**Hand-over after the visit: bench cell for ultrasonic testing**

The customer makes ultrasonic instruments and builds inspection cells round them for laboratories and workshops. It wants a six-axis collaborative arm that carries an immersion probe over a water tank, with a display beside it. Today people guide the probe by hand, and the result depends on who holds it. Volume is 200 cells a year.

**Scanning**
- Plates up to 480 x 240 x 10 mm (3 kg) lie under water. The probe covers the whole upper face, tilts 15° and turns 90° either way for cross scans.
- Probes are 54 mm long, with a 10 mm or 3/8 inch case, and work at 5 MHz. Their weak signal must not pick up noise from the drives.
- The operator watches the probe in the water from the front. The tank drains in place.
- The customer's laptop (366 x 265 mm, 4.6 kg) stands beside the tank, readable from the front.

**The arm**
- Some arms will go on the customer's own stands with other tools. So: 5 kg at 800 mm from the base axis, 180°/s at each joint, and ±0.1 mm repeatability.
- Tool side: ISO 9409-1-50-4-M6, with an eight-pin M8 socket giving 24 V.
- Base: four M8 screws and two 8 mm dowels on a 132 mm circle.
- Supply: 48 V DC, 570 W, from the customer's cabinet.
- The arm is splashed daily: IP54.
- People load plates within its reach, so ISO 10218-1 applies. If power fails at standstill, the loaded flange may sink 50 mm at most. A technician must be able to free a joint without power.

**Installation**
- The cell stands on a cabinet top of 900 x 900 mm and is held by four M10 bolts, 720 x 160 mm apart, near the rear edge. Only the moving arm and the display may overhang.
- Dry mass is 75 kg at most.

The designer's answer:

**What the plate and the stands ask for**

The hardest static case is the arm stretched level with 5 kg. The scan itself carries little, but it needs a large, evenly covered field, a plumb probe and a quiet signal lead.

**1. The arm stands behind the tank.** The tank is 790 mm wide, which leaves 125 mm for hands at each end of the plate. With the arm's 149 mm foot beside it, the row would be 939 mm wide, too much for the cabinet. Behind the tank everything fits on a plate of 800 x 814 mm. The shoulder axis lies 162.5 mm above that plate, just over the tank's rim at 158 mm.

**2. Two nearly equal links.** They measure 425 and 392 mm. The wrist adds 100 mm with the probe plumb and 141 mm at most, so the flange reaches 917 and 958 mm from the shoulder's axis. The farthest plate corner is 698 mm from the base axis, or 747 mm with the probe's 49.5 mm offset turned against the arm. The forearm runs beside the upper arm, so the elbow folds 160° either way and the probe also reaches the near edge.

**Six hollow joints**

**3. Strain wave gears.** A planetary gearbox with 3 arcmin of play would let the flange move 917 x 0.00087 = 0.8 mm, against the ±0.1 mm allowed. A hollow strain wave gear avoids this and leaves room for wires on the axis. At 101 to 1, 180°/s needs 3,030 rpm; the large motor gives 3,100 at 48 V.

**4. Two joint sizes.** Large gears and motors in the wrist would add 1.4 kg to each of its joints. That is 3 x 1.4 x 9.81 x 0.817 = 34 N m more at the shoulder, which has no such reserve.

| | Base, shoulder, elbow | Three wrist joints |
|---|---|---|
| Worst static load | payload 5 x 9.81 x 0.958 = 47 N m; with the arm's own weight about 110, an estimate to be tested | payload 5 x 9.81 x 0.141 = 6.9 N m, plus the wrist's own weight |
| Motor through gear, less seal drag | 1.55 x 101 x 0.8 - 2 = 123 N m | 0.23 x 101 x 0.65 - 0.8 = 14.3 N m |
| Gear, average | 140 N m | 14 N m |
| Rated / peak | 120 / 150 N m | 14 / 28 N m |

The crossed roller bearing inside each gear carries the next link.

**5. An encoder on the output as well as on the motor.** One step of 18 bits is 2π x 917 / 262,144 = 0.02 mm at the flange. The output ring sits on the wire tube, which is screwed to the output flange.

**Holding the arm when power fails**

**6. A pin in a spoked wheel.** A spring-applied disc brake of this torque would draw about 10 W in each large joint all day. Here a spring lifts a 7 mm pin between three spokes on the rotor shaft, and a solenoid holds it down on 0.13² x 48 = 0.8 W. The wheel sits between bronze washers; in a large joint it slips at 2 x 0.3 x 200 N x 16.6 mm = 2 N m, which protects the gear from a hard stop: at its tightest, 3 N m, it passes on 3 x 101 = 303 N m, and the gear bears 369 for a moment. The stretched arm puts 110 / 101 = 1.1 N m on it. The price is free travel: up to 120° at the rotor, or 1.2° at the joint. With the cap off, a button on the solenoid frees the joint by hand.

**7. One line feeds all brakes.** On a stop the drives slow the arm along its path; after 0.5 s a relay opens the 48 V and the separate brake line. A motor that still turns cannot feed that line. The controller senses contact from motor current.

**Links that come apart from outside**

**8. Spigots with radial screws.** Axial flanges would need a collar of screws outside the barrel. Instead, a spigot enters a socket and is held by countersunk screws under a rubber band. At the upper arm's seams the shoulder's peak torque acts as bending, and puts up to 2 x 150 / 0.05 / 16 = 375 N on one M4. A dowel clocks every seam and an O-ring seals it.

**9. Cast joints, tubular links.** The T-shaped housings and the elbow are aluminium A356. The links are 6061 tubes, 86/80 and 72/66 mm. At 150 N m the upper tube sees 150,000 / 15,700 = 10 MPa, and about three times that at the edge of its dowel holes. A brake's hardest catch doubles this to 60 MPa; 6061-T6 yields at 240, so strength does not set its size. Its collars are bonded over 25 mm; in torsion that joint carries 0.6 MPa, in bending 1.2 MPa.

**10. Splash and grease.** A shaft seal keeps grease from the motor, a PTFE ring closes the running gap, and foam seals the cap.

**Power inside, signal outside**

**11. The harness runs through the joints.** It passes wire tubes of 17 and 8 mm bore and is gripped at both ends of each twisting length. The probe's lead would pass close to the motors and their switching drives there, so it has its own conduit outside the arm, with bows of spare length at elbow and wrist.

**Seeing and holding the probe in water**

**12. The pane sits on the wet side.** Water then presses the 5 mm acrylic onto its foam. Fitted from outside, it would be pushed off its seal. The front wall is 10 mm thick to take the 7 mm rebate. Hollow extrusions form the tank's sides and save mass.

**13. A bolted probe holder.** An adapter on the ISO flange carries an upright spine. A clamp with two dowels keeps the probe's angle when it is refitted.

**Making 200 a year**

- Housings and elbow: sand-cast round one core, machined, powder-coated. A few hundred of each do not fill a die-casting tool.
- Caps: injection-moulded PC-ABS, 600 of each size.
- Shafts, flanges, carriers, covers, tubes, collars, foot: turned, then drilled or milled. The shaft's seal neck is hardened and ground.
- Brake wheels: laser-cut spring steel, hardened, faces ground.
- Bench plate, tank plates, window frame: laser-cut, then machined where they need threads, rebates or dowel holes.
- Bands: moulded nitrile. Cap gaskets: die-cut foam.
- Sample rests and siphon: machined from acetal.
- Bought: gears, motors, bearings, solenoids, encoders, seals, connectors, conduit clamps, drain valve with its hose, and a display arm rated for 9 kg.

**Building and servicing it**

1. Bond the stator and the brake bush into the carrier, and the rotor onto its shaft.
2. Put the carrier into the housing. Grease the gear, close it with cover and shaft, and screw it in from the output side.
3. Add the output flange and wire tube; then, from the cap side, the brake's wheel and clutch.
4. Check the slip torque, then add the brake's pin, encoders and board.
5. Fix the tank and the foot to the bench plate, and add joints and links outward, tying the harness at each joint's window before the seam there is closed.
6. Fit caps, probe holder, display and conduit.

For service, three screws open a cap, and pulling back a band uncovers the screws of its seam.

**Check against the brief**

- 5 kg at 800 mm: not shown yet: about 110 of 120 N m at full stretch, with the load's centre at the flange. The reserve is thin, and 63 of the 110 N m are the arm's own weight as estimated; they must be worked out from its pieces before release.
- 180°/s: met only at a full 48 V, with 2 % in hand; a sagging supply uses that up. The customer has yet to state the cabinet's lowest voltage; below 47 V the large motor needs a faster winding.
- ±0.1 mm: to be tested.
- Whole plate, 15° tilt, 90° turns: the links reach it all. At the plate's front edge, a 15° tilt toward the window brings the holder's thumb screws close to it if they face it. Their grips are therefore 16 mm long: at a water gap of 34 mm they reach (29.5 + 16) x 0.966 + 73 x 0.259 = 63 mm forward, and the pane is 70 mm away. Grips of 33 mm would reach 79 mm and strike it. In the rear right corner the conduit's bow may brush its own rising run; to be tested.
- Probe cases: met for 10 mm and 3/8 inch (9.5 mm); the clamp's bore is 10.1 mm, and its screw takes up the play. Signal noise: to be tested.
- View: met, through 606 x 68 mm. The rests are 73 mm high, so the view begins level with the face of a 10 mm plate, and at most 10 mm above a thinner one. On rests of 25 mm it would begin 48 mm above the plate, and at a smaller water gap the probe's tip would be hidden from a level eye. A 60 mm foot keeps the rests upright while a plate bears on their middle: they tip at a friction of 30 / 73 = 0.41, and metal on acetal has 0.2 to 0.3. A plate drawn off over a rest's rim tips it at (30 - 15) / 73 = 0.21, so the foot must grow to 76 mm.
- Water over the plate: enough. Filled to 15 mm below the pane's top edge, the tank has 68 - 15 = 53 mm there. At a gap of 34 mm the probe's face is 19 mm under. The plate's back echo comes well before the gap's second echo, since 10 mm of aluminium take sound no longer than 10 x 1.48 / 6.3 = 2.3 mm of water.
- Draining: in place, but for at best 1 mm of water (0.3 litres), which is wiped up. The valve's bore alone would leave about 7 mm (2.3 litres). An acetal siphon is therefore pressed into the bore, with its mouth 1 mm above the floor. The hose that comes with the cell, not in the model yet, is screwed into the valve for draining; its end hangs below the tank's floor and dips into the water that has run out, so that the hose stays full. For the last litres the valve is nearly shut, or the siphon draws air too soon; how low it gets is to be tested.
- Laptop: met, 4.6 kg on a 9 kg arm, with the screen turned 20° toward the operator. Its pole is screwed to the tank and must come off before the tank is lifted out.
- Tool flange, socket, base pattern and cabinet bolts: met, with four M6 on 50 mm, eight pins at 24 V, four M8 and two 8 mm dowels on 132 mm, and holes for M10 bolts 720 x 160 mm apart.
- 570 W: to be tested. The controller limits the sum, since one large joint at rated torque and speed already delivers 377 W.
- IP54 and ISO 10218-1: to be tested. There is no force sensor in the flange. A hand could be crushed before motor current shows it, so wherever people can reach, safety-rated limits in the controller hold the arm to a speed and force that do not injure a hand. Their values are set by measurement on the cell, before anyone loads plates beside the live arm.
- Sinking: missed by the sum, and still to be tested. Free travel alone gives up to 20 + 11 + 3 = 34 mm from shoulder, elbow and first wrist joint. As it catches the falling arm, a shoulder clutch that is 15 % weak, the most its check lets pass, slips 120 x 1.1 / (1.7 - 1.1) = 220° at the rotor, another 36 mm: 70 mm in all, with gear friction and the smaller slip of elbow and wrist left out. Six spokes instead of three halve this to 35 mm; the pin must then rise faster, so wheel, spring and solenoid have to be worked out again. Should the dry bronze's friction fall from 0.3 to 0.2, the clutch holds only 1.3 N m and even six spokes miss; that it keeps its 1.7 is to be tested, and if it does not, a lining with steadier friction must replace the bronze.
- Freeing a joint: met, with its cap off; under load the button takes about 2 x 0.2 x 1.1 / 0.029 = 15 N. The arm must be propped first, or it drops.
- Footprint: met, 800 x 814 mm on 900 x 900 mm.
- Dry mass: met on estimate, about 65 of 75 kg.

There are no hard stops. The controller keeps the arm off the bench, the tank and the plate in it, and the conduit's end holder off the wrist.

The model that follows still has the brake wheel with three spokes, the spring and solenoid that go with it, and the rests' 60 mm feet. That holds up its release.

design.py (build123d, millimetres) builds the pieces and their assembly, and ends with product, the parts list, where each made piece names the folder of its shop programs. Its other words: bodies: what moves as one, the first standing still; joins: how the copies of a body hold; joints: a tree, each at 0 in the pose drawn; stops: copies that meet at the end of a range; couples: gears, screws, belts and cables; followers: pushed along until they touch; springs: their two ends; cables: drawn only; order: each copy with the way it comes from, and how far; show: about six seconds of the product at work; stands: false if it is held, hung or bolted down; mounted: what a wall, door or bench holds; yearly: how many are made in a year; spec: the ratings, loads, sizes and flows of such a product; drives: what moves each axis; tools: tool points with their payload. Part 1 of 4:

FILE: design.py
"""Six-axis collaborative arm of the 5 kg class, with its ultrasonic probe, immersion tank and display."""

import functools
import math
from dataclasses import dataclass

from build123d import *


# ---------------------------------------------------------------- links and pose
SHOULDER_HEIGHT = 162.5
UPPER_ARM, FOREARM = 425, 392
SHOULDER_OFFSET, ELBOW_OFFSET = 138, 131
WRIST_1_OFFSET, WRIST_2_OFFSET, FLANGE_OFFSET = 126, 100, 100
BASE_X, BASE_Y = 139, 426
YAW, LEAN, DROP = 9.3, 14, 38  # arm's plane to the left, upper arm forward, forearm below level
ELBOW_FOLD = 160  # either way from stretched

# ---------------------------------------------------------------- fits and screws
SLIP, SPIGOT_PLAY = 0.04, 0.07  # play of a pilot, and of a spigot in a casting; taken off the shaft
BOND = 0.08  # room for retaining compound
SEAT_GRIP, SEAT_PLAY = 0.012, 0.02  # ball bearings: inner rings tight on their journals, outer rings a push fit
DOWEL_GRIP, DOWEL_PLAY, RUBBER_GRIP = 0.02, 0.02, 0.3  # a dowel is tight in one piece and slips into the other; grommets and shaft seals are tight
BAND_STRETCH = 0.025
LEAD_IN = 0.5
EDGE_BREAK = 0.3  # the chamfer on the cut edges of bench plate, tank and window frame, before they are coated
PITCH = {2: 0.4, 2.5: 0.45, 3: 0.5, 4: 0.7, 5: 0.8, 6: 1, 8: 1.25}
CLEARANCE = {2.5: 2.9, 3: 3.4, 4: 4.5, 5: 5.5, 6: 6.6, 8: 9}
SOCKET_HEAD = {2.5: (4.5, 2), 3: (5.5, 2.5), 4: (7, 3), 5: (8.5, 4), 6: (10, 5), 8: (13, 6)}  # ISO 4762: head, key
FLAT_HEAD, FLAT_SINK = 2.24, 0.2  # ISO 10642 head in diameters, and how far it lies under a round face
DOWEL, DOWEL_L = 3, 8  # they clock the seams, the links' collars, the motor carriers and the probe clamp
CORD, FACE_GROOVE, RADIAL_GROOVE = 1, 0.75, {1: (1.3, 0.8), 1.5: (2, 1.15)}  # O-rings: the usual cord, its depth in a face; width and depth on a spigot


@dataclass(frozen=True)
class Seam:
    """A spigot in a socket, clocked by a dowel, sealed by an O-ring and held by radial countersunk screws under a rubber band.

    z = 0 is the middle of band and screws, +z the spigot's side.
    """

    band_d: float
    band_w: float
    lip_d: float
    spigot_d: float
    screw: float
    screw_length: float
    count: int
    cord: float

    @property
    def lip_end(self):
        return self.band_w / 2 + 2

    @property
    def spigot_end(self):
        return 0.5 - self.band_w / 2

    @property
    def socket_floor(self):
        return -0.5 - self.band_w / 2

    @property
    def hollow_d(self):
        return self.lip_d - 2 * self.screw_length

    @property
    def ring_z(self):
        return self.lip_end - SEAM_RING_BACK


SEAM_DOWEL_Z, SEAM_SLOT_END, SEAM_RING_BACK = -1.5, 0.5, 2.5  # the O-ring lies so far inside the lip's end, and crosses no hole on its way in
LARGE_SEAM = Seam(band_d=114, band_w=10, lip_d=108, spigot_d=100, screw=4, screw_length=10, count=16, cord=1.5)
ELBOW_SEAM = Seam(band_d=96, band_w=8, lip_d=90, spigot_d=84, screw=3, screw_length=8, count=16, cord=CORD)
SMALL_SEAM = Seam(band_d=74, band_w=8, lip_d=68, spigot_d=62, screw=3, screw_length=8, count=6, cord=CORD)


@dataclass(frozen=True)
class Plug:
    """A keyed plug, mated with its right-angle header. z = 0 is the board, and x runs from where the wires enter toward the header's pins."""

    columns: int
    rows: int
    pitch: float
    body: tuple  # mated length, the plug's width, height
    header: tuple  # length, width
    latch_z: float
    pins: tuple  # x of the first row, hole
    pegs: tuple  # x, places across, hole

    def across(self, column):
        return (column - (self.columns - 1) / 2) * self.pitch

    def level(self, row):
        return self.body[2] / 2 + (row - (self.rows - 1) / 2) * self.pitch


# Micro-Fit 3.0 in two rows and in one, and MR30
LARGE_PLUG = Plug(columns=4, rows=2, pitch=3, body=(17.6, 12.9, 7.4), header=(9.9, 16.2), latch_z=11, pins=(16.6, 1), pegs=(12.3, (-2.35, 2.35), 3))
SMALL_PLUG = Plug(columns=3, rows=2, pitch=3, body=(17.6, 9.9, 7.4), header=(9.9, 13.2), latch_z=11, pins=(16.6, 1), pegs=(12.3, (0,), 3))
SMALL_MOTOR_PLUG = Plug(columns=3, rows=1, pitch=3, body=(17.6, 9.9, 4.4), header=(9.9, 12.7), latch_z=8, pins=(16.6, 1), pegs=(12.3, (0,), 3))
LARGE_MOTOR_PLUG = Plug(columns=3, rows=1, pitch=3.5, body=(18, 11.4, 5.2), header=(9, 15.4), latch_z=0, pins=(22.2, 1.9), pegs=(12.2, (-6.5, 6.5), 1))


@dataclass(frozen=True)
class Module:
    """One size of joint. z is its axis and points to the cap; the housing's branch leaves along +x at z = 0."""

    name: str
    seam: Seam
    # housing and cap
    body_d: float
    branch_d: float
    blend: float
    seam_z: float
    rim_z: float
    rim_slope: float
    cap_top: float
    cap_tilt: float
    cap_crown: float
    cap_edge: float
    wall: float
    cap_wall: float
    ledge_t: float
    window: tuple  # width, height
    # strain wave gear, hat type, with its crossed roller bearing
    gear_size: int
    gear_d: float
    gear_pcd: float
    gear_screws: int
    gear_screw_length: float
    race_d: float
    race_w: float
    brim_t: float
    spline_d: float
    spline_z: float
    spline_w: float
    spline_pcd: float
    spline_screws: int
    spline_screw_length: float
    cup_d: float
    cam_bore: float
    cam_grip: float
    # what keeps the grease in: shaft seal (bore, outside, width), and the outsides of the O-rings on brim and circular spline
    seal: tuple
    brim_ring_d: float
    spline_ring_d: float
    # frameless motor
    stator_d: float
    stack: float
    end_turns: float
    stack_rim: float
    gap_d: float
    rotor_bore: float
    # rotor shaft, its bearings (bore, outside, width) and the wire tube
    front_bearing: tuple
    rear_bearing: tuple
    shaft_bore: float
    tail_d: float
    circlip: tuple  # DIN 471: groove diameter, groove width, thickness
    tube_bearing: tuple
    tube_wall: float
    tube_foot: float
    # brake, encoders and board
    brake_r: float
    wheel: tuple  # the hub's width between two spokes and under one, a spoke's width at the bore, the radius at its root
    lead_r: float
    lead_window_w: float
    lead_notch_w: float
    ring_d: float
    post_r: float
    board_d: float
    motor_lead_t: float  # three wires lie side by side
    harness_plug: Plug
    motor_plug: Plug
    motor_heading: float
    axis_run: tuple  # the harness's heading out of the wire tube, then radius and angle of its bend to the plug
    signal_r: float  # where the readers' leads rise
    signal_plugs: tuple  # x, y and turn: brake, motor encoder, output encoder

    @property
    def skirt_z(self):
        return self.seam_z + self.seam.band_w / 2 + 0.5

    @property
    def race_z(self):
        return self.spline_z + self.spline_w

    @property
    def brim_z(self):
        return self.race_z + self.race_w

    @property
    def cover_z(self):
        return self.brim_z + self.brim_t

    @property
    def carrier_z(self):
        return self.cover_z + COVER_T

    @property
    def seal_z(self):
        return self.carrier_z - SEAL_LIP - self.seal[2]

    @property
    def ledge_z(self):
        return self.carrier_z + CARRIER_FLANGE

    @property
    def stack_z(self):
        return self.carrier_z + TURNS_GAP + self.end_turns

    @property
    def bearing_z(self):
        return self.stack_z + self.stack + self.end_turns + TURNS_GAP

    @property
    def deck_z(self):
        return self.bearing_z + self.rear_bearing[2] + DECK_T

    @property
    def guard_z(self):
        return self.deck_z + WELL_H

    @property
    def carrier_d(self):
        return self.stator_d + 6

    @property
    def board_z(self):
        return self.deck_z + PLATE_TOP + POST_L

    @property
    def board_top(self):
        return self.board_z + BOARD_T

    @property
    def boss_z(self):
        return self.board_top + POST_L

    @property
    def tube_d(self):
        return self.tube_bearing[0]

    @property
    def tube_bore(self):
        return self.tube_d - 2 * self.tube_wall

    @property
    def clutch_d(self):
        return self.tail_d + 7

    @property
    def tip_r(self):
        return self.brake_r - ROD_D / 2 - ROD_GAP

    @property
    def riser_r(self):
        return self.body_d / 2 - self.wall - 3


LARGE = Module(
    name="Large", seam=LARGE_SEAM, body_d=116, branch_d=112, blend=3.5, seam_z=-68, rim_z=32, rim_slope=24,
    cap_top=66, cap_tilt=6, cap_crown=400, cap_edge=18, wall=4, cap_wall=2.5, ledge_t=8, window=(30, 32),
    gear_size=25, gear_d=110, gear_pcd=102, gear_screws=12, gear_screw_length=35, race_d=86, race_w=22, brim_t=2,
    spline_d=85, spline_z=-55, spline_w=11, spline_pcd=77, spline_screws=16, spline_screw_length=16, cup_d=64, cam_bore=32, cam_grip=0.045,
    seal=(35, 45, 4), brim_ring_d=94, spline_ring_d=70, stator_d=85, stack=15, end_turns=5.5, stack_rim=2.2, gap_d=63, rotor_bore=51,
    front_bearing=(30, 42, 7), rear_bearing=(35, 47, 7), shaft_bore=24, tail_d=30, circlip=(28.6, 1.6, 1.5), tube_bearing=(20, 27, 4), tube_wall=1.5, tube_foot=36,
    brake_r=30, wheel=(2, 5.8, 8.4, 6), lead_r=38.5, lead_window_w=18, lead_notch_w=12, ring_d=41, post_r=40, board_d=96, motor_lead_t=2.6,
    harness_plug=LARGE_PLUG, motor_plug=LARGE_MOTOR_PLUG, motor_heading=15, axis_run=(225, 11.5, 125), signal_r=47, signal_plugs=((13, -18, 330), (-11, -43, 255), (-31.5, -26, 205)))
SMALL = Module(
    name="Small", seam=SMALL_SEAM, body_d=75, branch_d=73, blend=2, seam_z=-53, rim_z=19, rim_slope=27,
    cap_top=52, cap_tilt=3, cap_crown=300, cap_edge=8, wall=3.5, cap_wall=2, ledge_t=6, window=(18, 20),
    gear_size=14, gear_d=70, gear_pcd=64, gear_screws=8, gear_screw_length=25, race_d=54, race_w=14, brim_t=1.5,
    spline_d=50, spline_z=-43, spline_w=7, spline_pcd=44, spline_screws=8, spline_screw_length=12, cup_d=36, cam_bore=17, cam_grip=0.03,
    seal=(20, 28, 4), brim_ring_d=59, spline_ring_d=39, stator_d=50, stack=8, end_turns=4, stack_rim=1.6, gap_d=35, rotor_bore=26,
    front_bearing=(15, 24, 5), rear_bearing=(20, 32, 7), shaft_bore=12, tail_d=16, circlip=(15.2, 1.1, 1), tube_bearing=(10, 15, 4), tube_wall=1, tube_foot=24,
    brake_r=22, wheel=(2, 5, 6, 4), lead_r=23.7, lead_window_w=8, lead_notch_w=6, ring_d=24, post_r=24.5, board_d=64, motor_lead_t=1.4,
    harness_plug=SMALL_PLUG, motor_plug=SMALL_MOTOR_PLUG, motor_heading=38, axis_run=(180, 8.5, 155), signal_r=31, signal_plugs=((4, -11, 0), (10, -27.5, 110), (-17, -24, 240)))

LARGE_BRANCH = SHOULDER_OFFSET + LARGE.seam_z  # from a housing's axis to the band on its branch
SHORT_BRANCH = WRIST_2_OFFSET + SMALL.seam_z
LONG_BRANCH = WRIST_1_OFFSET + SMALL.seam_z

# shared by both sizes, heights above the motor carrier's deck
GEAR_RATIO = 101  # 200 and 202 teeth, output at the circular spline
PRELOAD_H = 1  # the wave washer behind the front bearing, as fitted
COVER_T, SEAL_LIP, COVER_GROOVE, CARRIER_FLANGE, DECK_T = 1.6, 1, 2.5, 3, 3
SLOTS, POLES, AIR_GAP, MAGNET_OVERHANG, TURNS_GAP, LEAD_WINDOW_R = 18, 20, 0.6, 2, 1, 3.5
CLUTCH_Z, WASHER_T, WHEEL_T, CLUTCH_H, CLUTCH_PLAY, TAIL_FLAT = -0.5, 1, 1.5, 1, 0.1, 1  # CLUTCH_H: the wave spring, as fitted
WHEEL_Z = CLUTCH_Z + WASHER_T
CLUTCH_SPRING_Z = WHEEL_Z + WHEEL_T + WASHER_T
WHEEL_SPOKES, SPOKE_NECK, SPOKE_TIP, SPOKE_TIP_R, NOSE_SLOPE = 3, 2.2, 1, 0.3, 25  # the pin meets the flat flank of a spoke's nose
WELL_H, WELL_GAP, GUARD_T, GUARD_GAP = 3.5, 0.7, 1.5, 1.5  # the wheel runs in a well of the carrier, under the guard
TAB_NECK, TAB_HEAD, TAB_EAR, TAB_TIE = 5.5, 2, 2, 3.5  # the guard's tab for the harness, down from its underside
PIN_D, PIN_L, PIN_STROKE, PIN_BORE, PIN_ROOF, PIN_VENT = 7, 8.5, 2, 4.5, 1.2, 1.5
BUSH_D, BUSH_L, BUSH_POCKET = 9.5, 9, 10
BRAKE_SPRING = dict(wire=0.3, outer=4, active_coils=6, free_length=13, fitted_length=BUSH_L - PIN_ROOF)  # 1.4 N, and 0.9 N with the pin out
POST_L, PLATE_T, BOARD_T, BOARD_GAP, RISER_GAP = 8, 3, 1.6, 1.5, 5.5
PLATE_Z = WELL_H + GUARD_T + POST_L
PLATE_TOP = PLATE_Z + PLATE_T
POST_SCREW, POST_FLATS, POST_STUD = 3, 5.5, 6
POST_ANGLES = (60, 180, 300)
SOLENOID_ANGLE, MOTOR_LEAD_ANGLE, MOTOR_READER_ANGLE, OUTPUT_READER_ANGLE, OUTPUT_RING_TURN = 330, 160, 270, 210, -45
SOLENOID_D, SOLENOID_H, SOLENOID_NOSE, NOSE_PITCH, NOSE_H = 13, 18, 8, 0.75, 3.5
ROD_D, ROD_GAP, ARMATURE_D, ARMATURE_Z, ARMATURE_H, BUTTON_STEM = 1.5, 0.45, 6, PLATE_TOP + 4, 10, 3  # the rod stands on the pin's axis, and the spokes pass inside it
RING_H, RING_BOSS, RING_TRACK, RING_HUB, RING_SCREW, RING_SCREW_L = 6, 0.5, 2.5, 3, 2, 4
TUBE_FOOT_T, TUBE_PILOT, TUBE_PILOT_L, TUBE_SCREW, TUBE_THREAD, BEARING_FLANGE = 2, 1, 4, 2.5, 5, 0.8
READER, READER_GAP, READER_SCREW, READER_HOLES, READER_PEG = (7, 16, 6), 0.5, 2.5, 11, 2
WINDOW_Z, WEAR_RING_W, WEAR_RING_T = -4, 3, 1.5
GASKET_T, GASKET_GAP = 3, 2  # closed-cell foam, squeezed by a third when the cap stands on its posts
CAP_DRAFT, CAP_BEAD, CAP_BEAD_H, CAP_WELL, CAP_FLOOR, CAP_WASHER = 1.2, 1.6, 3, 6.4, 2, (3.1, 6, 0.5)
WIRE_D, WIRE_GAP, SIGNAL_LEAD_D, HARNESS_BEND, BRANCH_SKEW = 2, 0.1, 1.5, 7, 25  # a harness's wires lie in two layers
BUNDLE_H, LINK_WAVE = 2 * WIRE_D + WIRE_GAP, 22
WRIST_RUN = (170, 10, 125)  # as axis_run, to the large board's fused outlet
SIGNAL_PITCH, SIGNAL_PLUG_H, SIGNAL_HOLE = 1.25, 5.7, 0.5  # PicoBlade, upright, with pins through the board
BRAKE_POLES, ENCODER_POLES = 3, 4  # an encoder's plug is too wide for the brake's 48 V header
ENCODERS = ("motor encoder", "output encoder")
TIE_W, TIE_T, TIE_HEAD, TIE_SLOT, TIE_PLAY = 2.5, 1, (4.7, 5, 3.6), (3.5, 2), 0.15

# ---------------------------------------------------------------- foot, tubes, elbow, tool flange
FOOT_D, FOOT_T, FOOT_BORE, FOOT_PCD = 149, 12, 98, 132
FOOT_SCREW, FOOT_HOLE, FOOT_DOWEL = 8, 8.5, 8
FOOT_DOWEL_FIT, FOOT_SLOT_L = FOOT_DOWEL + 0.03, 10  # one dowel places the foot by a hole, the other clocks it by a slot
INLET_Z, INLET_THREAD, INLET_FLAT, INLET_PAD, INLET_INSIDE = 40, 20, 55.5, 30, 9
GLAND_FLATS, GLAND_L, GLAND_BORE = 15, 12, 6.6  # it passes the inlet's thread
UPPER_TUBE_D, UPPER_TUBE_BORE = 86, 80
FORE_TUBE_D, FORE_TUBE_BORE = 72, 66
UPPER_COLLAR, ELBOW_COLLAR, WRIST_COLLAR = 24, 22, 18  # from the band's middle to the tube's end
COLLAR_PLUG, COLLAR_WALL = 25, 3  # bonded lap
BEND_Z, BEND_X, BEND_WALL = ELBOW_OFFSET + LARGE.seam_z, 64, 4.5  # the elbow casting's two bands
TOOL_FACE_D, TOOL_NOSE, TOOL_PCD, TOOL_SCREW, TOOL_RECESS, TOOL_PIN = 63, 6, 50, 6, 31.5, 6  # ISO 9409-1-50-4-M6
TOOL_THREAD_DEPTH, TOOL_RECESS_DEPTH = 10, 6
TOOL_ROOM_D, TOOL_ROOM_Z = 58, -84
TOOL_SOCKET_Z, TOOL_SOCKET_FLAT, TOOL_SOCKET_PAD = -68, 35.5, 14
TOOL_BOARD_D, TOOL_BOARD_HOLES, TOOL_BOARD_POST = 50, 38, 3
TOOL_RUN, TOOL_FAN, TOOL_POLES = (115, -11, -260), 10, 8  # the harness's loop, as axis_run; from its tie to the plug

# ---------------------------------------------------------------- probe holder, from the flange's face
ADAPTER_D, ADAPTER_T, ADAPTER_SPIGOT, ADAPTER_FLOOR = 76, 18, 4, -8
SPINE_X, SPINE_T, HOLDER_W, SPINE_TOP, SPINE_END, SPINE_FOOT = 32, 10, 25, -10, -128, 8
BAR_T, BLOCK_H, GUSSET_L, GUSSET_T = 12, 32, 26, 10
HOLDER_SCREW, HANGER_PITCH, BLOCK_SCREW_Z = 4, 14, (-34, -44)
LOCK_AT, LOCK_GRIP_D, LOCK_GRIP_L, LOCK_LENGTH = ((-8.5, -90), (8.5, -102)), 6, 16, 30  # longer grips would strike the window in a tilt
PROBE_D, PROBE_L, PROBE_TOP, PROBE_X = 10, 54, -72, 49.5
CLAMP_L, CLAMP_Z, CLAMP_H, PINCH_Z = 16, -110, 26, -96

# ---------------------------------------------------------------- bench and tank
BENCH_W, BENCH_FRONT, BENCH_BACK, BENCH_T, BENCH_CORNER = 800, -284, 530, 12, 30
TANK_W, TANK_D, TANK_H = 790, 480, 155
TANK_SIDE, TANK_SIDE_WALL, TANK_PLATE, TANK_FLOOR, TANK_LEDGE = 30, 2.5, 10, 3, 38  # walls and floor thickness
CORNER_DEPTH, CORNER_R = 40, 25
WINDOW_W, WINDOW_H, WINDOW_SEAL, PANE_DROP = 606, 80, 8, 4  # the opening; the gasket shows above its sill, and the pane ends under the rim
PANE_T, PANE_LAP, PANE_PLAY, PANE_CORNER, REBATE_CORNER = 5, 20, 1.5, 12, 10  # the pane grows 0.5 a side in warm water
FRAME_T, FRAME_RIM, FRAME_SCREW, FRAME_THREAD, FRAME_SCREWS = 3, 14, 4, 6.2, (9, 3)  # screws along the sill and up each side
KNOB_X, KNOB_OUT, KNOB_D, KNOB_H, KNOB_SCREW = 322, 26, 20, 13, 6  # a fingertip passes between knob and wall
DRAIN_X, DRAIN_Z, DRAIN_THREAD, DRAIN_PITCH, DRAIN_NOTCH = -90, 14, 13.157, 1.337, 60  # G1/4; its handle sweeps 26 as it is screwed in
SIPHON_W, SIPHON_H, SIPHON_OUT, SIPHON_GAP, SIPHON_BORES, SIPHON_GRIP = 12, 16, 4, 1, (5.5, 7), 0.05  # it stands off the wall's weld, and its mouth off the floor
SAMPLE, SAMPLE_AT, REST_D, REST_H, REST_SPAN = (480, 240, 10), (0, -40), 30, 73, (400, 180)  # under water, its face level with the window's view
REST_FOOT = (60, 10)  # diameter and height; it keeps a rest from tipping

# ---------------------------------------------------------------- conduit and its clamps
CONDUIT_D, HOLDER_RING_D, HOLDER_RING_L, HOLDER_REACH = 27, 37, 26, 38  # the conduit is corrugated
LINER_T, LINER_W, STRAP_T, STRAP_W = 3, 20, 1, 13
STRAP_RISE = LINER_T + STRAP_T
WORM_ANGLE, STRAP_SLOTS, STRAP_SLOT, STRAP_PITCH = 205, 14, (1.8, 7), 5
UPPER_CLAMP, ELBOW_CLAMP, WRIST_CLAMP = (292, 20, -35), (100, 134, -55), (306, 138, 30)  # along the link, round it, swivel
END_HOLDER_ANGLE, END_HOLDER_SWIVEL, END_HOLDER_STUD = 118, -35, 5

# ---------------------------------------------------------------- display, from the middle of the laptop's hinge line on the tray
DISPLAY_AT, DISPLAY_YAW, LID_LEAN = (-672, 325, 160), 20, 4
LAPTOP_W, LAPTOP_D, LAPTOP_H, LID_H, LID_T, LID_Z = 366, 265, 40, 246, 20, 48
SCREEN, SCREEN_Z, HINGE_X, HINGE_W = (328, 174), 50, 96, 86
BEZEL_SCREW_X, BEZEL_SCREW_Z, BEZEL_SEAM, LATCH_X = 174, (15, 87, 159, 231), 0.8, (-12, 70)
BUMPER_W, BUMPER_OUT, BUMPER_RIB, HANDLE_W, HANDLE_H, HANDLE_ROOM = 55, 6, 12, 210, 14, 20
TRAY_LEFT, TRAY_RIGHT, TRAY_T, TRAY_LIP, TRAY_BACK, TRAY_EAR, TRAY_SPINE = -260, 176, 10, 16, 45, 262, (60, 8, 300)
POLE_D, POLE_X, POLE_GAP, POLE_TOP, POLE_FOOT, POLE_CLIP_Z = 30, -293, 22, 384, 72, 283
LINK_Z, LINK_H, LINK_W, KNUCKLE_AT, BRACKET_AT, BRACKET_TOP = 202, 32, 26, (-380, 385), (-455, 495), 290
LIFT_H, LIFT_RISE = 50, 140


# ================================================================ helpers
def polar(r, angle):
    return r * math.cos(math.radians(angle)), r * math.sin(math.radians(angle))


def tan(angle):
    return math.tan(math.radians(angle))


def frame(origin, z, x):
    return Location(Plane(origin=origin, z_dir=z, x_dir=x))


def chamfered(points):
    """The corners (r, z) of a closed half section; a third number breaks that corner by so much."""
    corners = []
    for before, point, after in zip(points[-1:] + points[:-1], points, points[1:] + points[:1]):
        here = Vector(*point[:2])
        cut = [here + (Vector(*other[:2]) - here).normalized() * point[2] for other in (before, after)] if len(point) == 3 else [here]
        corners += [(p.X, p.Y) for p in cut]
    return corners


def half_section(points, plane=Plane.XY):
    """A half section to revolve about the plane's z axis."""
    with BuildSketch(Plane(plane.origin, x_dir=plane.x_dir, z_dir=-plane.y_dir)) as section:
        Polygon(*chamfered(points), align=None)
    return section.sketch


def axis_of(plane):
    return Axis(plane.origin, plane.z_dir)


def ring_section(bore, outside, z0, z1, edge=0.0):
    broken = (edge,) if edge else ()
    return [(r / 2, z, *(broken if r else ())) for r, z in ((bore, z0), (outside, z0), (outside, z1), (bore, z1))]


def circle_of(d, count, z=0.0, start=0.0):
    return [Pos(*polar(d / 2, start + 360 * k / count), z) for k in range(count)]


UP, DOWN = (Align.CENTER, Align.CENTER, Align.MIN), (Align.CENTER, Align.CENTER, Align.MAX)
FLIP = Rot(180, 0, 0)


def tapped_hole(d, depth):
    """A blind thread, drilled two pitches deeper, at each place of the part being built."""
    Cylinder(d / 2, depth, align=DOWN, mode=Mode.SUBTRACT)
    Cylinder((d - PITCH[d]) / 2, depth + 2 * PITCH[d], align=DOWN, mode=Mode.SUBTRACT)


# ================================================================ seams
def on_wall(r, angle, z=0.0):
    """A place on a round wall, with z pointing outward."""
    return Rot(0, 0, angle) * Pos(r, 0, z) * Rot(0, 90, 0)


def seam_screw_places(seam, depth=0.0):
    return [on_wall(seam.lip_d / 2 - depth, 360 * (k + 0.5) / seam.count) for k in range(seam.count)]


def seam_dowel_place(seam, depth=0.0):
    return on_wall(seam.lip_d / 2 - depth, 0, SEAM_DOWEL_Z)


def cut_socket(seam, plane):
    """The socket's bore and its countersunk holes, in the part being built."""
    r = seam.spigot_d / 2
    bore = [(0, seam.socket_floor), (r, seam.socket_floor), (r, seam.lip_end - LEAD_IN), (r + LEAD_IN, seam.lip_end), (0, seam.lip_end)]
    revolve(half_section(bore, plane), axis_of(plane), mode=Mode.SUBTRACT)
    drill_lip(seam, plane)


def drill_lip(seam, plane):
    """The countersinks run on 1 mm above the lip, and scallop the shoulder beside it."""
    hole, mouth, through = CLEARANCE[seam.screw] / 2, FLAT_HEAD * seam.screw / 2 + FLAT_SINK + 1, (seam.lip_d - seam.spigot_d) / 2 + 2
    with Locations(*[plane.location * place for place in seam_screw_places(seam, -1)]):
        Cylinder(hole, through, align=DOWN, mode=Mode.SUBTRACT)
        Cone(hole, mouth, mouth - hole, align=DOWN, mode=Mode.SUBTRACT)
    with Locations(plane.location * seam_dowel_place(seam, -1)):
        Cylinder((DOWEL - DOWEL_GRIP) / 2, through, align=DOWN, mode=Mode.SUBTRACT)


def spigot_groove(seam):
    """The O-ring's groove: its floor's diameter and its two flanks."""
    width, depth = RADIAL_GROOVE[seam.cord]
    return seam.spigot_d - 2 * depth, seam.ring_z - width / 2, seam.ring_z + width / 2


def cut_spigot(seam, z):
    """The spigot's threads, its O-ring groove and the slot for the dowel, in the part being built."""
    floor, low, high = spigot_groove(seam)
    with Locations(*[Pos(0, 0, z) * place for place in seam_screw_places(seam)]):
        Cylinder(seam.screw / 2, seam.screw_length + 0.5, align=DOWN, mode=Mode.SUBTRACT)
    revolve(half_section(ring_section(floor, seam.lip_d, z + low, z + high)), Axis.Z, mode=Mode.SUBTRACT)
    with Locations((seam.lip_d / 2, 0, z + SEAM_SLOT_END)):
        Box(seam.screw_length + 1, DOWEL + SLIP, seam.band_w, align=(Align.MAX, Align.CENTER, Align.MAX), mode=Mode.SUBTRACT)


def make_o_ring(bore, cord):
    with BuildPart() as ring:
        Torus((bore + cord) / 2, cord / 2)
    return ring.part


def o_rings(j):
    """Bore and cord of a joint's own O-rings."""
    return {name: (outside - 2 * CORD, CORD) for name, outside in (("brim", j.brim_ring_d), ("spline", j.spline_ring_d), ("wear", j.gear_d - 2 * WEAR_RING_T))}


def seam_o_ring(seam):
    return seam.spigot_d - 2 * seam.cord, seam.cord


def make_band(seam):
    with BuildPart() as band:
        revolve(half_section(ring_section(seam.lip_d * (1 - BAND_STRETCH), seam.band_d, -seam.band_w / 2, seam.band_w / 2)), Axis.Z)
        fillet(band.edges().filter_by(GeomType.CIRCLE).group_by(SortBy.RADIUS)[-1], 0.8)
    return band.part


# ================================================================ joint housing and cap
def rim_plane(j, lift=0.0):
    return Plane((0, 0, j.rim_z), x_dir=(1, 0, tan(j.rim_slope)), z_dir=(-tan(j.rim_slope), 0, 1)).offset(lift)


def branch_plane(reach):
    return Plane((reach, 0, 0), x_dir=(0, 0, 1), z_dir=(1, 0, 0))


@functools.cache
def housing_skin(j, reach, stock=0.0):
    """Barrel and branch with their blend; stock lengthens both ends for machining."""
    with BuildPart() as skin:
        with Locations((0, 0, j.skirt_z - 20)):
            Cylinder(j.body_d / 2, 2 * j.cap_top - j.skirt_z, align=UP)
        with BuildSketch(Plane.YZ.rotated((90, 0, 0))):
            Circle(j.branch_d / 2)
        extrude(amount=reach + 20)
        fillet([e for e in skin.edges() if e.geom_type not in (GeomType.CIRCLE, GeomType.LINE)], j.blend)
        split(bisect_by=Plane.XY.offset(j.skirt_z - stock), keep=Keep.TOP)
        split(bisect_by=branch_plane(reach + j.seam.lip_end + stock), keep=Keep.BOTTOM)
    return skin.part


@functools.cache
def housing_room(j, reach, stock=0.0, prints=1.0):
    """All that the core leaves hollow: gear bore, ledge, electronics room, branch pocket and cable window."""
    inside, gear, ledge = j.body_d / 2 - j.wall, j.gear_d / 2 - stock, j.carrier_d / 2 + 1 - stock
    low, top = j.skirt_z - prints, j.rim_z + j.body_d / 2 * tan(j.rim_slope) + prints
    with BuildPart() as pocket:
        with BuildSketch(Plane.YZ.rotated((90, 0, 0))):
            Circle(j.seam.spigot_d / 2 - 2)
        extrude(amount=reach + j.seam.lip_end + prints)
        Cylinder(j.body_d / 2, 2 * j.body_d, rotation=(0, 0, 180), mode=Mode.SUBTRACT)
        fillet([e for e in pocket.edges() if e.geom_type not in (GeomType.CIRCLE, GeomType.LINE)], 2)
    with BuildPart() as room:
        seat, over = j.ledge_z - stock, j.ledge_z + j.ledge_t
        revolve(half_section([(0, low), (gear, low), (gear, seat), (ledge, seat), (ledge, over), (inside, over), (inside, top), (0, top)]), Axis.Z)
        fillet(room.edges().filter_by(GeomType.CIRCLE).filter_by_position(Axis.Z, over - 0.1, over + 0.1).sort_by(SortBy.RADIUS)[-1], 2)
        if stock:
            fillet(room.edges().filter_by(GeomType.CIRCLE).filter_by_position(Axis.Z, seat - 0.1, seat + 0.1).sort_by(SortBy.RADIUS)[-1], 2)
        add(pocket.part)
        with BuildSketch(Plane.YZ.offset(inside - 8)):
            with Locations((0, WINDOW_Z + j.window[1] / 2)):
                RectangleRounded(*j.window, 5)
        extrude(amount=j.wall + 10)
    return room.part


def make_housing(j, reach):
    seam, branch = j.seam, branch_plane(reach)
    with BuildPart() as housing:
        add(housing_skin(j, reach))
        split(bisect_by=rim_plane(j), keep=Keep.BOTTOM)
        add(housing_room(j, reach), mode=Mode.SUBTRACT)
        revolve(half_section(ring_section(seam.lip_d, j.body_d + 4, -seam.band_w / 2, seam.lip_end + 1), branch), axis_of(branch), mode=Mode.SUBTRACT)  # the band's rebate
        cut_socket(seam, branch)
        revolve(half_section([(0, j.skirt_z), (j.gear_d / 2 + LEAD_IN, j.skirt_z), (0, j.skirt_z + j.gear_d / 2 + LEAD_IN)]), Axis.Z, mode=Mode.SUBTRACT)
        with Locations(*circle_of(j.gear_pcd, j.gear_screws, j.ledge_z, 180 / j.gear_screws)):
            Cylinder(seam.screw / 2, j.ledge_t + 2, align=UP, mode=Mode.SUBTRACT)
        with Locations(carrier_dowel_place(j, j.ledge_z)):
            Cylinder((DOWEL + DOWEL_PLAY) / 2, j.ledge_t + 2, align=UP, mode=Mode.SUBTRACT)
    return housing.part


def cap_radius(j, z):
    return j.body_d / 2 - 0.4 - (z - j.rim_z + j.body_d / 2 * tan(j.rim_slope)) * tan(CAP_DRAFT)


@functools.cache
def cap_dome(j, inset=0.0):
    """The cap's drafted barrel under its leaning crown, inset by so much; it runs on below the rim."""
    low, high = -15, j.cap_top + 15
    lean_x, lean_z = polar(j.cap_crown, 90 - j.cap_tilt)
    with BuildPart() as dome:
        with Locations((0, 0, low)):
            Cone(cap_radius(j, low) - inset, cap_radius(j, high) - inset, high - low, align=UP)
        with BuildSketch(Plane.XZ):
            with Locations((0, j.cap_top)):
                Rectangle(2 * j.body_d, 80)
            with Locations((lean_x, j.cap_top - lean_z)):
                Circle(j.cap_crown - inset, mode=Mode.SUBTRACT)
        extrude(amount=j.body_d, both=True, mode=Mode.SUBTRACT)
        fillet(dome.faces().filter_by(GeomType.CYLINDER)[0].edges(), j.cap_edge - inset)
    return dome.part


def post_places(j, z):
    return [Pos(*polar(j.post_r, angle), z) for angle in POST_ANGLES]


@functools.cache
def cap_outside(j):
    """Dome, rim bead and the three screw wells."""
    low, high = -15, j.cap_top
    with BuildPart() as bead:
        with Locations((0, 0, low)):
            Cone(cap_radius(j, low) + CAP_BEAD, cap_radius(j, high) + CAP_BEAD, high - low, align=UP)
        split(bisect_by=rim_plane(j, GASKET_GAP + CAP_BEAD_H), keep=Keep.BOTTOM)
        fillet(bead.faces().filter_by(GeomType.PLANE).sort_by(Axis.Z)[-1].edges(), 0.8)
    with BuildPart() as outside:
        add([cap_dome(j), bead.part])
        split(bisect_by=rim_plane(j, GASKET_GAP), keep=Keep.TOP)
        with Locations(*post_places(j, j.boss_z + CAP_FLOOR)):
            Cone(CAP_WELL / 2, CAP_WELL / 2 + 20 * tan(CAP_DRAFT), 20, align=UP, mode=Mode.SUBTRACT)
        with Locations(*post_places(j, j.boss_z)):
            Cylinder(CLEARANCE[POST_SCREW] / 2, CAP_FLOOR, align=UP, mode=Mode.SUBTRACT)
    return outside.part


@functools.cache
def cap_inside(j):
    """The room under the cap, less the three bosses that stand on the posts."""
    boss = CAP_WELL / 2 + 0.6 * j.cap_wall
    with BuildPart() as inside:
        add(cap_dome(j, j.cap_wall))
        with Locations(*post_places(j, j.boss_z)):
            Cone(boss, boss + 20 * tan(CAP_DRAFT), 20, align=UP, mode=Mode.SUBTRACT)
        fillet([edge for edge in inside.edges(Select.LAST) if edge.geom_type == GeomType.BSPLINE and edge.length < 40], 0.3 * j.cap_wall)
    return inside.part


def make_cap(j):
    with BuildPart() as cap:
        add(cap_outside(j))
        add(cap_inside(j), mode=Mode.SUBTRACT)
    return cap.part


def gasket_radii(j):
    """Half axes of the outside and of the hole: the barrel's wall as the rim cuts it."""
    stretch = math.hypot(1, tan(j.rim_slope))
    return [(r * stretch, r) for r in (j.body_d / 2, j.body_d / 2 - j.wall)]


def make_gasket(j):
    outside, hole = gasket_radii(j)
    with BuildPart() as gasket:
        with BuildSketch():
            Ellipse(*outside)
            Ellipse(*hole, mode=Mode.SUBTRACT)
        extrude(amount=GASKET_T)
    return gasket.part


# ================================================================ the drive inside each joint
def bearing_split(bearing):
    """Where a thin ball bearing's inner ring ends."""
    return round(bearing[0] + 0.32 * (bearing[1] - bearing[0]), 1)


def carrier_section(j):
    flange, cup, seat = (j.gear_d - SPIGOT_PLAY) / 2, j.carrier_d / 2, (j.rear_bearing[1] + SEAT_PLAY) / 2
    stator, turns, lip = (j.stator_d + BOND) / 2, j.stator_d / 2 - j.stack_rim + 0.7, seat - 2
    well, under = j.tip_r + WELL_GAP, j.deck_z - DECK_T
    outside = [(flange, j.carrier_z, LEAD_IN), (flange, j.ledge_z, LEAD_IN), (cup, j.ledge_z), (cup, j.guard_z, LEAD_IN)]
    inside = [(well, j.guard_z, 0.3), (well, j.deck_z), (lip, j.deck_z), (lip, under), (seat, under), (seat, j.bearing_z, LEAD_IN), (turns, j.bearing_z),
              (turns, j.stack_z + j.stack), (stator, j.stack_z + j.stack), (stator, j.carrier_z, LEAD_IN)]
    return outside + inside


def gear_screw_places(j, z):
    return circle_of(j.gear_pcd, j.gear_screws, z, 180 / j.gear_screws)


def carrier_dowel_place(j, z):
    return Pos(-j.gear_pcd / 2, 0, z)


def pin_place(j):
    return Pos(*polar(j.brake_r, SOLENOID_ANGLE), j.deck_z)


def lead_window(j):
    """The notch in the carrier's corner that lets the motor's lead through: inner wall, width and floor. Its wall keeps the lead out of the wheel's well."""
    return j.lead_r - j.motor_lead_t / 2 - 0.25, j.lead_window_w, j.stack_z + j.stack - 0.5


def make_carrier(j):
    """The cup that holds stator, rear bearing and brake bush, with a well for the brake wheel; its flange is clamped between gear and housing."""
    inner, width, floor = lead_window(j)
    with BuildPart() as carrier:
        revolve(half_section(carrier_section(j)), Axis.Z)
        with Locations(*gear_screw_places(j, j.ledge_z)):
            Hole(CLEARANCE[j.seam.screw] / 2, CARRIER_FLANGE)
        with Locations(carrier_dowel_place(j, j.ledge_z)):
            Hole((DOWEL - DOWEL_GRIP) / 2, CARRIER_FLANGE)
        with Locations(*post_places(j, j.guard_z)):
            tapped_hole(POST_SCREW, POST_STUD)
        with Locations(pin_place(j)):
            Cylinder(BUSH_D / 2, BUSH_L - 0.6, align=DOWN, mode=Mode.SUBTRACT)
            Cylinder(BUSH_D / 2 - 0.1, BUSH_L, align=DOWN, mode=Mode.SUBTRACT)  # the reamer stops short of the floor
            Hole(PIN_VENT / 2, j.deck_z - j.bearing_z)
        with BuildSketch(Plane.XY.offset(j.deck_z)):
            with Locations(Rot(0, 0, SOLENOID_ANGLE) * Pos(j.brake_r - BUSH_POCKET / 2, 0)):
                SlotCenterToCenter(BUSH_POCKET, BUSH_POCKET)  # the well's bay for the pin
        extrude(amount=WELL_H, mode=Mode.SUBTRACT)
        with BuildSketch(Plane.XY.offset(floor)):
            with Locations(Rot(0, 0, MOTOR_LEAD_ANGLE) * Pos(inner, 0)):
                RectangleRounded(20, width, LEAD_WINDOW_R, align=(Align.MIN, Align.CENTER))
        extrude(amount=j.guard_z - floor, mode=Mode.SUBTRACT)
    return carrier.part


def cover_section(j):
    seat, rim, lip = j.seal[1] / 2, (j.gear_d - SPIGOT_PLAY) / 2, j.carrier_z - SEAL_LIP
    return [(seat, j.seal_z, LEAD_IN), (seat + 2, j.seal_z, 0.3), (seat + 2, j.cover_z), (rim, j.cover_z, 0.3), (rim, j.carrier_z), (seat - 2, j.carrier_z), (seat - 2, lip), (seat, lip)]


def make_cover(j):
    """The wall between the gear's grease and the motor: clamped on the flexspline's brim, it holds the shaft seal."""
    with BuildPart() as cover:
        revolve(half_section(cover_section(j)), Axis.Z)
        revolve(half_section(ring_section(j.brim_ring_d - 2 * COVER_GROOVE, j.brim_ring_d, j.cover_z, j.cover_z + FACE_GROOVE)), Axis.Z, mode=Mode.SUBTRACT)
        with Locations(*gear_screw_places(j, j.carrier_z)):
            Hole(CLEARANCE[j.seam.screw] / 2)
    return cover.part


def circlip_z(j):
    return j.deck_z + CLUTCH_SPRING_Z + CLUTCH_H


def shaft_end(j):
    """The motor's encoder ring stands on the circlip, and ends with the shaft."""
    return circlip_z(j) + j.circlip[2] + RING_H


def shaft_section(j):
    front, rear, cam, rotor = (j.front_bearing[0] + SEAT_GRIP) / 2, (j.rear_bearing[0] + SEAT_GRIP) / 2, (j.cam_bore + j.cam_grip) / 2, (j.rotor_bore - BOND) / 2
    neck, stop, shoulder, tail, bore = j.seal[0] / 2, j.rotor_bore / 2 + 1.5, j.rear_bearing[0] / 2 + 1.5, (j.tail_d - SLIP) / 2, j.shaft_bore / 2
    start, end = j.spline_z - j.front_bearing[2], shaft_end(j)
    low, high = j.stack_z - MAGNET_OVERHANG, j.stack_z + j.stack + MAGNET_OVERHANG
    return [(bore, start), (front, start, LEAD_IN), (front, j.spline_z), (cam, j.spline_z, 0.3), (cam, j.race_z), (neck, j.race_z, LEAD_IN), (neck, low - 2),
            (stop, low - 2), (stop, low), (rotor, low), (rotor, high, LEAD_IN), (shoulder, high), (shoulder, j.bearing_z), (rear, j.bearing_z),
            (rear, j.deck_z + CLUTCH_Z, 0.3), (tail, j.deck_z + CLUTCH_Z), (tail, end, LEAD_IN), (bore, end)]


def make_shaft(j):
    groove, width, thickness = j.circlip
    with BuildPart() as shaft:
        revolve(half_section(shaft_section(j)), Axis.Z)
        top = circlip_z(j) + thickness
        revolve(half_section(ring_section(groove, j.tail_d + 1, top - width, top)), Axis.Z, mode=Mode.SUBTRACT)  # DIN 471
        with Locations((TAIL_FLAT - j.tail_d / 2, 0, j.deck_z + CLUTCH_Z)):  # the flat drives the friction washers and takes the ring's set screw
            Box(2 * TAIL_FLAT, j.tail_d, 20, align=(Align.MAX, Align.CENTER, Align.MIN), mode=Mode.SUBTRACT)
    return shaft.part


def flange_face(j):
    return j.seam_z + j.seam.spigot_end


def flange_web(j):
    """The floor of the groove in which the flange's screws sit."""
    return j.seam_z + j.seam.screw / 2 + 0.5


def flange_groove(j):
    return 2 * j.spline_pcd - j.seam.hollow_d, j.seam.hollow_d


def preload_z(j):
    return j.spline_z - j.front_bearing[2] - PRELOAD_H


def flange_section(j):
    seam, face, top, shoulder = j.seam, flange_face(j), j.spline_z + 1.5, j.seam_z + j.seam.lip_end
    spigot, seat, collar = (seam.spigot_d - SPIGOT_PLAY) / 2, j.gear_d / 2 - WEAR_RING_T - RADIAL_GROOVE[CORD][1], j.gear_d / 2 - 0.5
    pilot, recess, bearing, tube = j.spline_d / 2, j.spline_ring_d / 2, (j.front_bearing[1] + SEAT_PLAY) / 2, j.tube_d / 2 + TUBE_PILOT
    sunk, floor = j.spline_z - FACE_GROOVE, preload_z(j)
    outside = [(spigot, face, LEAD_IN), (spigot, shoulder), (seat, shoulder), (seat, shoulder + WEAR_RING_W), (collar, shoulder + WEAR_RING_W), (collar, top, LEAD_IN)]
    inside = [(pilot, top, 0.3), (pilot, j.spline_z), (recess, j.spline_z), (recess, sunk), (bearing, sunk, LEAD_IN), (bearing, floor), (tube, floor), (tube, face, 0.3)]
    return outside + inside


def tube_screw_places(j, z):
    return circle_of(j.tube_foot - 6, 3, z, 60)


def spline_screw_places(j, z):
    return circle_of(j.spline_pcd, j.spline_screws, z)


def make_flange(j):
    """Output flange: centred on the circular spline, it carries the front bearing, the wire tube and the next link."""
    with BuildPart() as flange:
        revolve(half_section(flange_section(j)), Axis.Z)
        revolve(half_section(ring_section(*flange_groove(j), flange_face(j), flange_web(j))), Axis.Z, mode=Mode.SUBTRACT)
        with Locations(*spline_screw_places(j, flange_web(j))):
            Cylinder(CLEARANCE[j.seam.screw] / 2, j.spline_z - flange_web(j), align=UP, mode=Mode.SUBTRACT)
        with Locations(*[place * FLIP for place in tube_screw_places(j, flange_face(j))]):
            tapped_hole(TUBE_SCREW, TUBE_THREAD)
        cut_spigot(j.seam, j.seam_z)
    return flange.part


def wear_ring_z(j):
    return j.seam_z + j.seam.lip_end + WEAR_RING_W / 2


def wear_ring_section(j):
    bore, outside, low, high = j.gear_d / 2 - WEAR_RING_T, j.gear_d / 2, wear_ring_z(j) - WEAR_RING_W / 2 + 0.05, wear_ring_z(j) + WEAR_RING_W / 2 - 0.05
    return [(bore, low), (outside, low), (outside, high, 0.3), (bore, high, 0.3)]


def make_wear_ring(j):
    """The running gap's seal: a PTFE ring that the O-ring under it presses against the housing's bore."""
    with BuildPart() as ring:
        revolve(half_section(wear_ring_section(j)), Axis.Z)
    return ring.part


def wire_tube_ends(j):
    """It ends with its encoder ring, so that the harness can bend over onto the board."""
    return flange_face(j) - TUBE_FOOT_T, j.deck_z + PLATE_TOP + BEARING_FLANGE + RING_H


def wire_tube_section(j):
    (start, end), face = wire_tube_ends(j), flange_face(j)
    bore, foot, pilot, tube = j.tube_bore / 2, j.tube_foot / 2, j.tube_d / 2 + TUBE_PILOT - SLIP / 2, (j.tube_d - SEAT_PLAY) / 2
    return [(bore, start), (foot, start, 0.3), (foot, face), (pilot, face), (pilot, face + TUBE_PILOT_L, 0.3), (tube, face + TUBE_PILOT_L), (tube, end, 0.3), (bore, end)]


def make_wire_tube(j):
    """It is also the output encoder's shaft: its pilot centres it in the flange, and its foot sets it square."""
    with BuildPart() as tube:
        revolve(half_section(wire_tube_section(j)), Axis.Z)
        with Locations(*tube_screw_places(j, flange_face(j))):
            Hole(CLEARANCE[TUBE_SCREW] / 2, TUBE_FOOT_T)
    return tube.part


def brake_wheel_outline(j):
    """A light hub, thin between its three tapered spokes: hub and spoke bend evenly when they meet the pin. A gap lies over the pin."""
    (waist, hub, root_w, root_r), bore, half = j.wheel, j.tail_d / 2 + CLUTCH_PLAY, 180 / WHEEL_SPOKES
    neck, spokes = j.tip_r - (SPOKE_NECK - SPOKE_TIP) / 2 / tan(NOSE_SLOPE), [SOLENOID_ANGLE + half * (2 * k + 1) for k in range(WHEEL_SPOKES)]
    flank = [(bore, root_w / 2), (neck, SPOKE_NECK / 2), (j.tip_r, SPOKE_TIP / 2)]
    with BuildSketch() as outline:
        with BuildLine():
            for angle in spokes:
                ThreePointArc(polar(bore + hub, angle), polar(bore + waist, angle + half), polar(bore + hub, angle + 2 * half))
        make_face()
        with PolarLocations(0, WHEEL_SPOKES, spokes[0]):
            Polygon(*[(x, -y) for x, y in flank], *flank[::-1], align=None)
        fillet([v for v in outline.vertices() if math.hypot(v.X, v.Y) < bore + hub], root_r)
        fillet([v for v in outline.vertices() if math.hypot(v.X, v.Y) > j.tip_r], SPOKE_TIP_R)
        Circle(bore, mode=Mode.SUBTRACT)
    return outline.sketch


def make_brake_wheel(j):
    with BuildPart() as wheel:
        extrude(brake_wheel_outline(j), WHEEL_T)
    return wheel.part


def friction_washer_outline(j):
    bore = j.tail_d / 2 + CLUTCH_PLAY
    with BuildSketch() as outline:
        Circle(j.clutch_d / 2)
        Circle(bore, mode=Mode.SUBTRACT)
        with Locations((TAIL_FLAT - bore, 0)):
            Rectangle(TAIL_FLAT + 0.2, 2 * math.sqrt(2 * bore * TAIL_FLAT), align=(Align.MAX, Align.CENTER))  # the shaft's flat
    return outline.sketch


def make_friction_washer(j):
    """One on each side of the brake wheel; they turn with the shaft, so that only bronze slips on steel."""
    with BuildPart() as washer:
        extrude(friction_washer_outline(j), WASHER_T)
    return washer.part


def bush_section():
    bore, outside = PIN_D / 2, (BUSH_D - SEAT_PLAY) / 2
    return [(bore, -BUSH_L), (outside, -BUSH_L, 0.8), (outside, 0, 0.2), (bore, 0, 0.4)]


def make_brake_bush():
    """Bonded into the carrier's deck, on the floor of its hole. It guides the pin, and spreads a spoke's blow over the aluminium."""
    with BuildPart() as bush:
        revolve(half_section(bush_section()), Axis.Z)
    return bush.part


def pin_section():
    outside, bore = (PIN_D - SLIP) / 2, PIN_BORE / 2
    return [(bore, -PIN_L), (outside, -PIN_L, 0.3), (outside, 0, 0.2), (0, 0), (0, -PIN_ROOF), (bore, -PIN_ROOF)]


def make_brake_pin():
    """A thimble over its spring: even on the free spring it stands 3.3 deep in its bush. Drawn pushed in, as while the joint has power."""
    with BuildPart() as pin:
        revolve(half_section(pin_section()), Axis.Z)
    return pin.part


def make_brake_spring():
    return make_ring(BRAKE_SPRING["outer"] - 2 * BRAKE_SPRING["wire"], BRAKE_SPRING["outer"], BRAKE_SPRING["fitted_length"])


def reader_place(j, angle):
    return Rot(0, 0, angle) * Pos(j.ring_d / 2 + READER_GAP + READER[0] / 2, 0, 0)


def reader_holes(j, angle):
    return [reader_place(j, angle) * Pos(0, side * READER_HOLES / 2, 0) for side in (-1, 1)]


def cut_notch(r, angle, width):
    """From a radius out through the rim of the sketch being built."""
    with Locations(Rot(0, 0, angle) * Pos(r + 15, 0)):
        SlotCenterToCenter(30, width, mode=Mode.SUBTRACT)


def bundle_w(plug):
    """The bus cable's three cores share two columns of the plug with the earth core."""
    return (plug.columns - 1) * (WIRE_D + WIRE_GAP) - WIRE_GAP

def tab_outline(j):
    """Along the guard's tab from the end of its bend: a neck for the tie, and a head that keeps the tie on."""
    neck, width = TAB_NECK - GUARD_T, bundle_w(j.harness_plug) - 2 * TIE_PLAY
    with BuildSketch() as outline:
        Rectangle(neck, width, align=(Align.MIN, Align.CENTER))
        with Locations((neck, 0)):
            RectangleRounded(TAB_HEAD, width + 2 * TAB_EAR, 0.8, align=(Align.MIN, Align.CENTER))
    return outline.sketch


def guard_outline(j, stub=0.0):
    """stub: how far the tab runs on from the start of its bend."""
    with BuildSketch() as outline:
        Circle(j.carrier_d / 2)
        Rectangle(j.carrier_d / 2 + stub, bundle_w(j.harness_plug) - 2 * TIE_PLAY, align=(Align.MIN, Align.CENTER))
        Circle(j.ring_d / 2 + GUARD_GAP, mode=Mode.SUBTRACT)
        cut_notch(j.lead_r, MOTOR_LEAD_ANGLE, j.lead_notch_w)
        with Locations(*post_places(j, 0), polar(j.brake_r, SOLENOID_ANGLE)):
            Circle(CLEARANCE[POST_SCREW] / 2, mode=Mode.SUBTRACT)
    return outline.sketch


def make_guard(j):
    """Shuts the wheel's well and keeps the pin in it. Its tab is bent down behind the housing's window, where the harness is tied to it."""
    start, width = j.carrier_d / 2, bundle_w(j.harness_plug) - 2 * TIE_PLAY
    with BuildPart() as guard:
        extrude(guard_outline(j), GUARD_T)
        with BuildSketch(Plane.YZ.offset(start)):
            Rectangle(width, GUARD_T, align=(Align.CENTER, Align.MIN))
        revolve(axis=Axis((start, 0, -GUARD_T), (0, 1, 0)), revolution_arc=90)
        with BuildSketch(Plane((start + GUARD_T, 0, -GUARD_T), x_dir=(0, 0, -1), z_dir=(1, 0, 0))):
            add(tab_outline(j))
        extrude(amount=GUARD_T)
    return guard.part


def window_tie_place(j):
    """On the tab's outer face; x runs up along the harness, and z toward the window."""
    return frame((j.carrier_d / 2 + 2 * GUARD_T, 0, j.guard_z - TAB_TIE), (1, 0, 0), (0, 0, 1))


def disc_outline(j, r):
    """What plate and board share: notches for the leads of motor and readers, and a flat that lets the harness rise past them."""
    with BuildSketch() as outline:
        Circle(r)
        cut_notch(j.lead_r, MOTOR_LEAD_ANGLE, j.lead_notch_w)
        for angle in (MOTOR_READER_ANGLE, OUTPUT_READER_ANGLE) if r > j.signal_r else ():
            cut_notch(j.signal_r, angle, 2 * SIGNAL_LEAD_D)
        with Locations((j.riser_r - RISER_GAP, 0)):
            Rectangle(10, j.board_d, align=(Align.MIN, Align.CENTER), mode=Mode.SUBTRACT)
    return outline.sketch


def plate_outline(j):
    """The laser's share of the mounting plate."""
    with BuildSketch() as outline:
        add(disc_outline(j, j.post_r + 5))
        Circle(j.tube_bearing[1] / 2 - 0.4, mode=Mode.SUBTRACT)
        with Locations(*post_places(j, 0)):
            Circle(CLEARANCE[POST_SCREW] / 2, mode=Mode.SUBTRACT)
        with Locations(*reader_holes(j, MOTOR_READER_ANGLE), *reader_holes(j, OUTPUT_READER_ANGLE)):
            Circle(CLEARANCE[READER_SCREW] / 2, mode=Mode.SUBTRACT)
    return outline.sketch


def make_plate(j):
    """Carries the solenoid and both encoder readers. The wire tube's bearing centres it, and the readers' pegs set their gaps from there."""
    with BuildPart() as plate:
        extrude(plate_outline(j), PLATE_T)
        Hole((j.tube_bearing[1] + SEAT_PLAY) / 2)
        with Locations(reader_place(j, MOTOR_READER_ANGLE), reader_place(j, OUTPUT_READER_ANGLE)):
            Hole(READER_PEG / 2)
        with Locations(polar(j.brake_r, SOLENOID_ANGLE)):
            Hole(SOLENOID_NOSE / 2)
    return plate.part


def bent(at, radius, angle):
    """Where a lead that leaves a place along x gets to by a bend; to the right, radius and angle are negative."""
    return at * Pos(0, radius) * Rot(0, 0, angle) * Pos(0, -radius)


def tube_runs(j):
    """The plug and the way of each harness that a board can send down its wire tube. Only the large board has the fused outlet for the wrist."""
    return {"axis": (j.harness_plug, j.axis_run)} | ({"wrist": (SMALL_PLUG, WRIST_RUN)} if j is LARGE else {})


def board_tie_place(j, name):
    """The tie's loop under the board passes outside the encoder ring's hub."""
    return Rot(0, 0, tube_runs(j)[name][1][0]) * Pos(j.tube_d / 2 + RING_HUB + TIE_W, 0)


def power_plugs(j):
    """The right-angle plugs of a drive board, and where they lie on it."""
    branch_at = Pos(j.riser_r, 0) * Rot(0, 0, 180 - BRANCH_SKEW) * Pos(HARNESS_BEND + WIRE_D, 0)
    motor_at = Pos(*polar(j.lead_r, MOTOR_LEAD_ANGLE)) * Rot(0, 0, j.motor_heading) * Pos(4 * j.motor_lead_t, 0)
    outlets = {name: (plug, bent(board_tie_place(j, name) * Pos(TIE_W / 2, 0), *run[1:])) for name, (plug, run) in tube_runs(j).items()}
    return {"branch": (j.harness_plug, branch_at), "motor": (j.motor_plug, motor_at), **outlets}


def signal_places(j):
    """y runs along a plug's row of pins."""
    return {name: Pos(x, y) * Rot(0, 0, turn) for name, (x, y, turn) in zip(("brake", *ENCODERS), j.signal_plugs)}


def pin_places(plug):
    return [(plug.pins[0] + row * plug.pitch, plug.across(column)) for row in range(plug.rows) for column in range(plug.columns)]


def peg_places(plug):
    return [(plug.pegs[0], y) for y in plug.pegs[1]]


def drill_for_plug(plug, at):
    with Locations(at):
        for places, hole in ((pin_places(plug), plug.pins[1]), (peg_places(plug), plug.pegs[2])):
            with Locations(*places):
                Hole(hole / 2)


def drill_for_signal_plugs(poles, *places):
    with Locations(*places):
        with GridLocations(0, SIGNAL_PITCH, 1, poles):
            Hole(SIGNAL_HOLE / 2)


def tie_slots(plug, at):
    with BuildSketch() as slots:
        with Locations(at):
            with GridLocations(0, bundle_w(plug) - 2 * TIE_PLAY + TIE_SLOT[1], 1, 2):
                RectangleRounded(*TIE_SLOT, 0.5)
    return slots.sketch


def board_outline(j):
    with BuildSketch() as outline:
        add(disc_outline(j, j.board_d / 2))
        cut_notch(j.brake_r, SOLENOID_ANGLE, SOLENOID_D + 2)
        Circle(j.tube_d / 2 + BOARD_GAP, mode=Mode.SUBTRACT)
        add([tie_slots(plug, board_tie_place(j, name)) for name, (plug, _) in tube_runs(j).items()], mode=Mode.SUBTRACT)
    return outline.sketch


def make_board(j):
    with BuildPart() as board:
        extrude(board_outline(j), BOARD_T)
        with Locations(*post_places(j, 0)):
            Hole(3.2 / 2)
        for plug, at in power_plugs(j).values():
            drill_for_plug(plug, at)
        drill_for_signal_plugs(BRAKE_POLES, signal_places(j)["brake"])
        drill_for_signal_plugs(ENCODER_POLES, *[signal_places(j)[name] for name in ENCODERS])
    return board.part


# ================================================================ bought parts of the joints
def make_gear_outer_ring(j):
    with BuildPart() as ring:
        revolve(half_section(ring_section(j.race_d + 0.2, j.gear_d - SLIP, j.race_z, j.brim_z, LEAD_IN)), Axis.Z)
        with Locations(*gear_screw_places(j, j.brim_z)):
            Hole(CLEARANCE[j.seam.screw] / 2)
    return ring.part
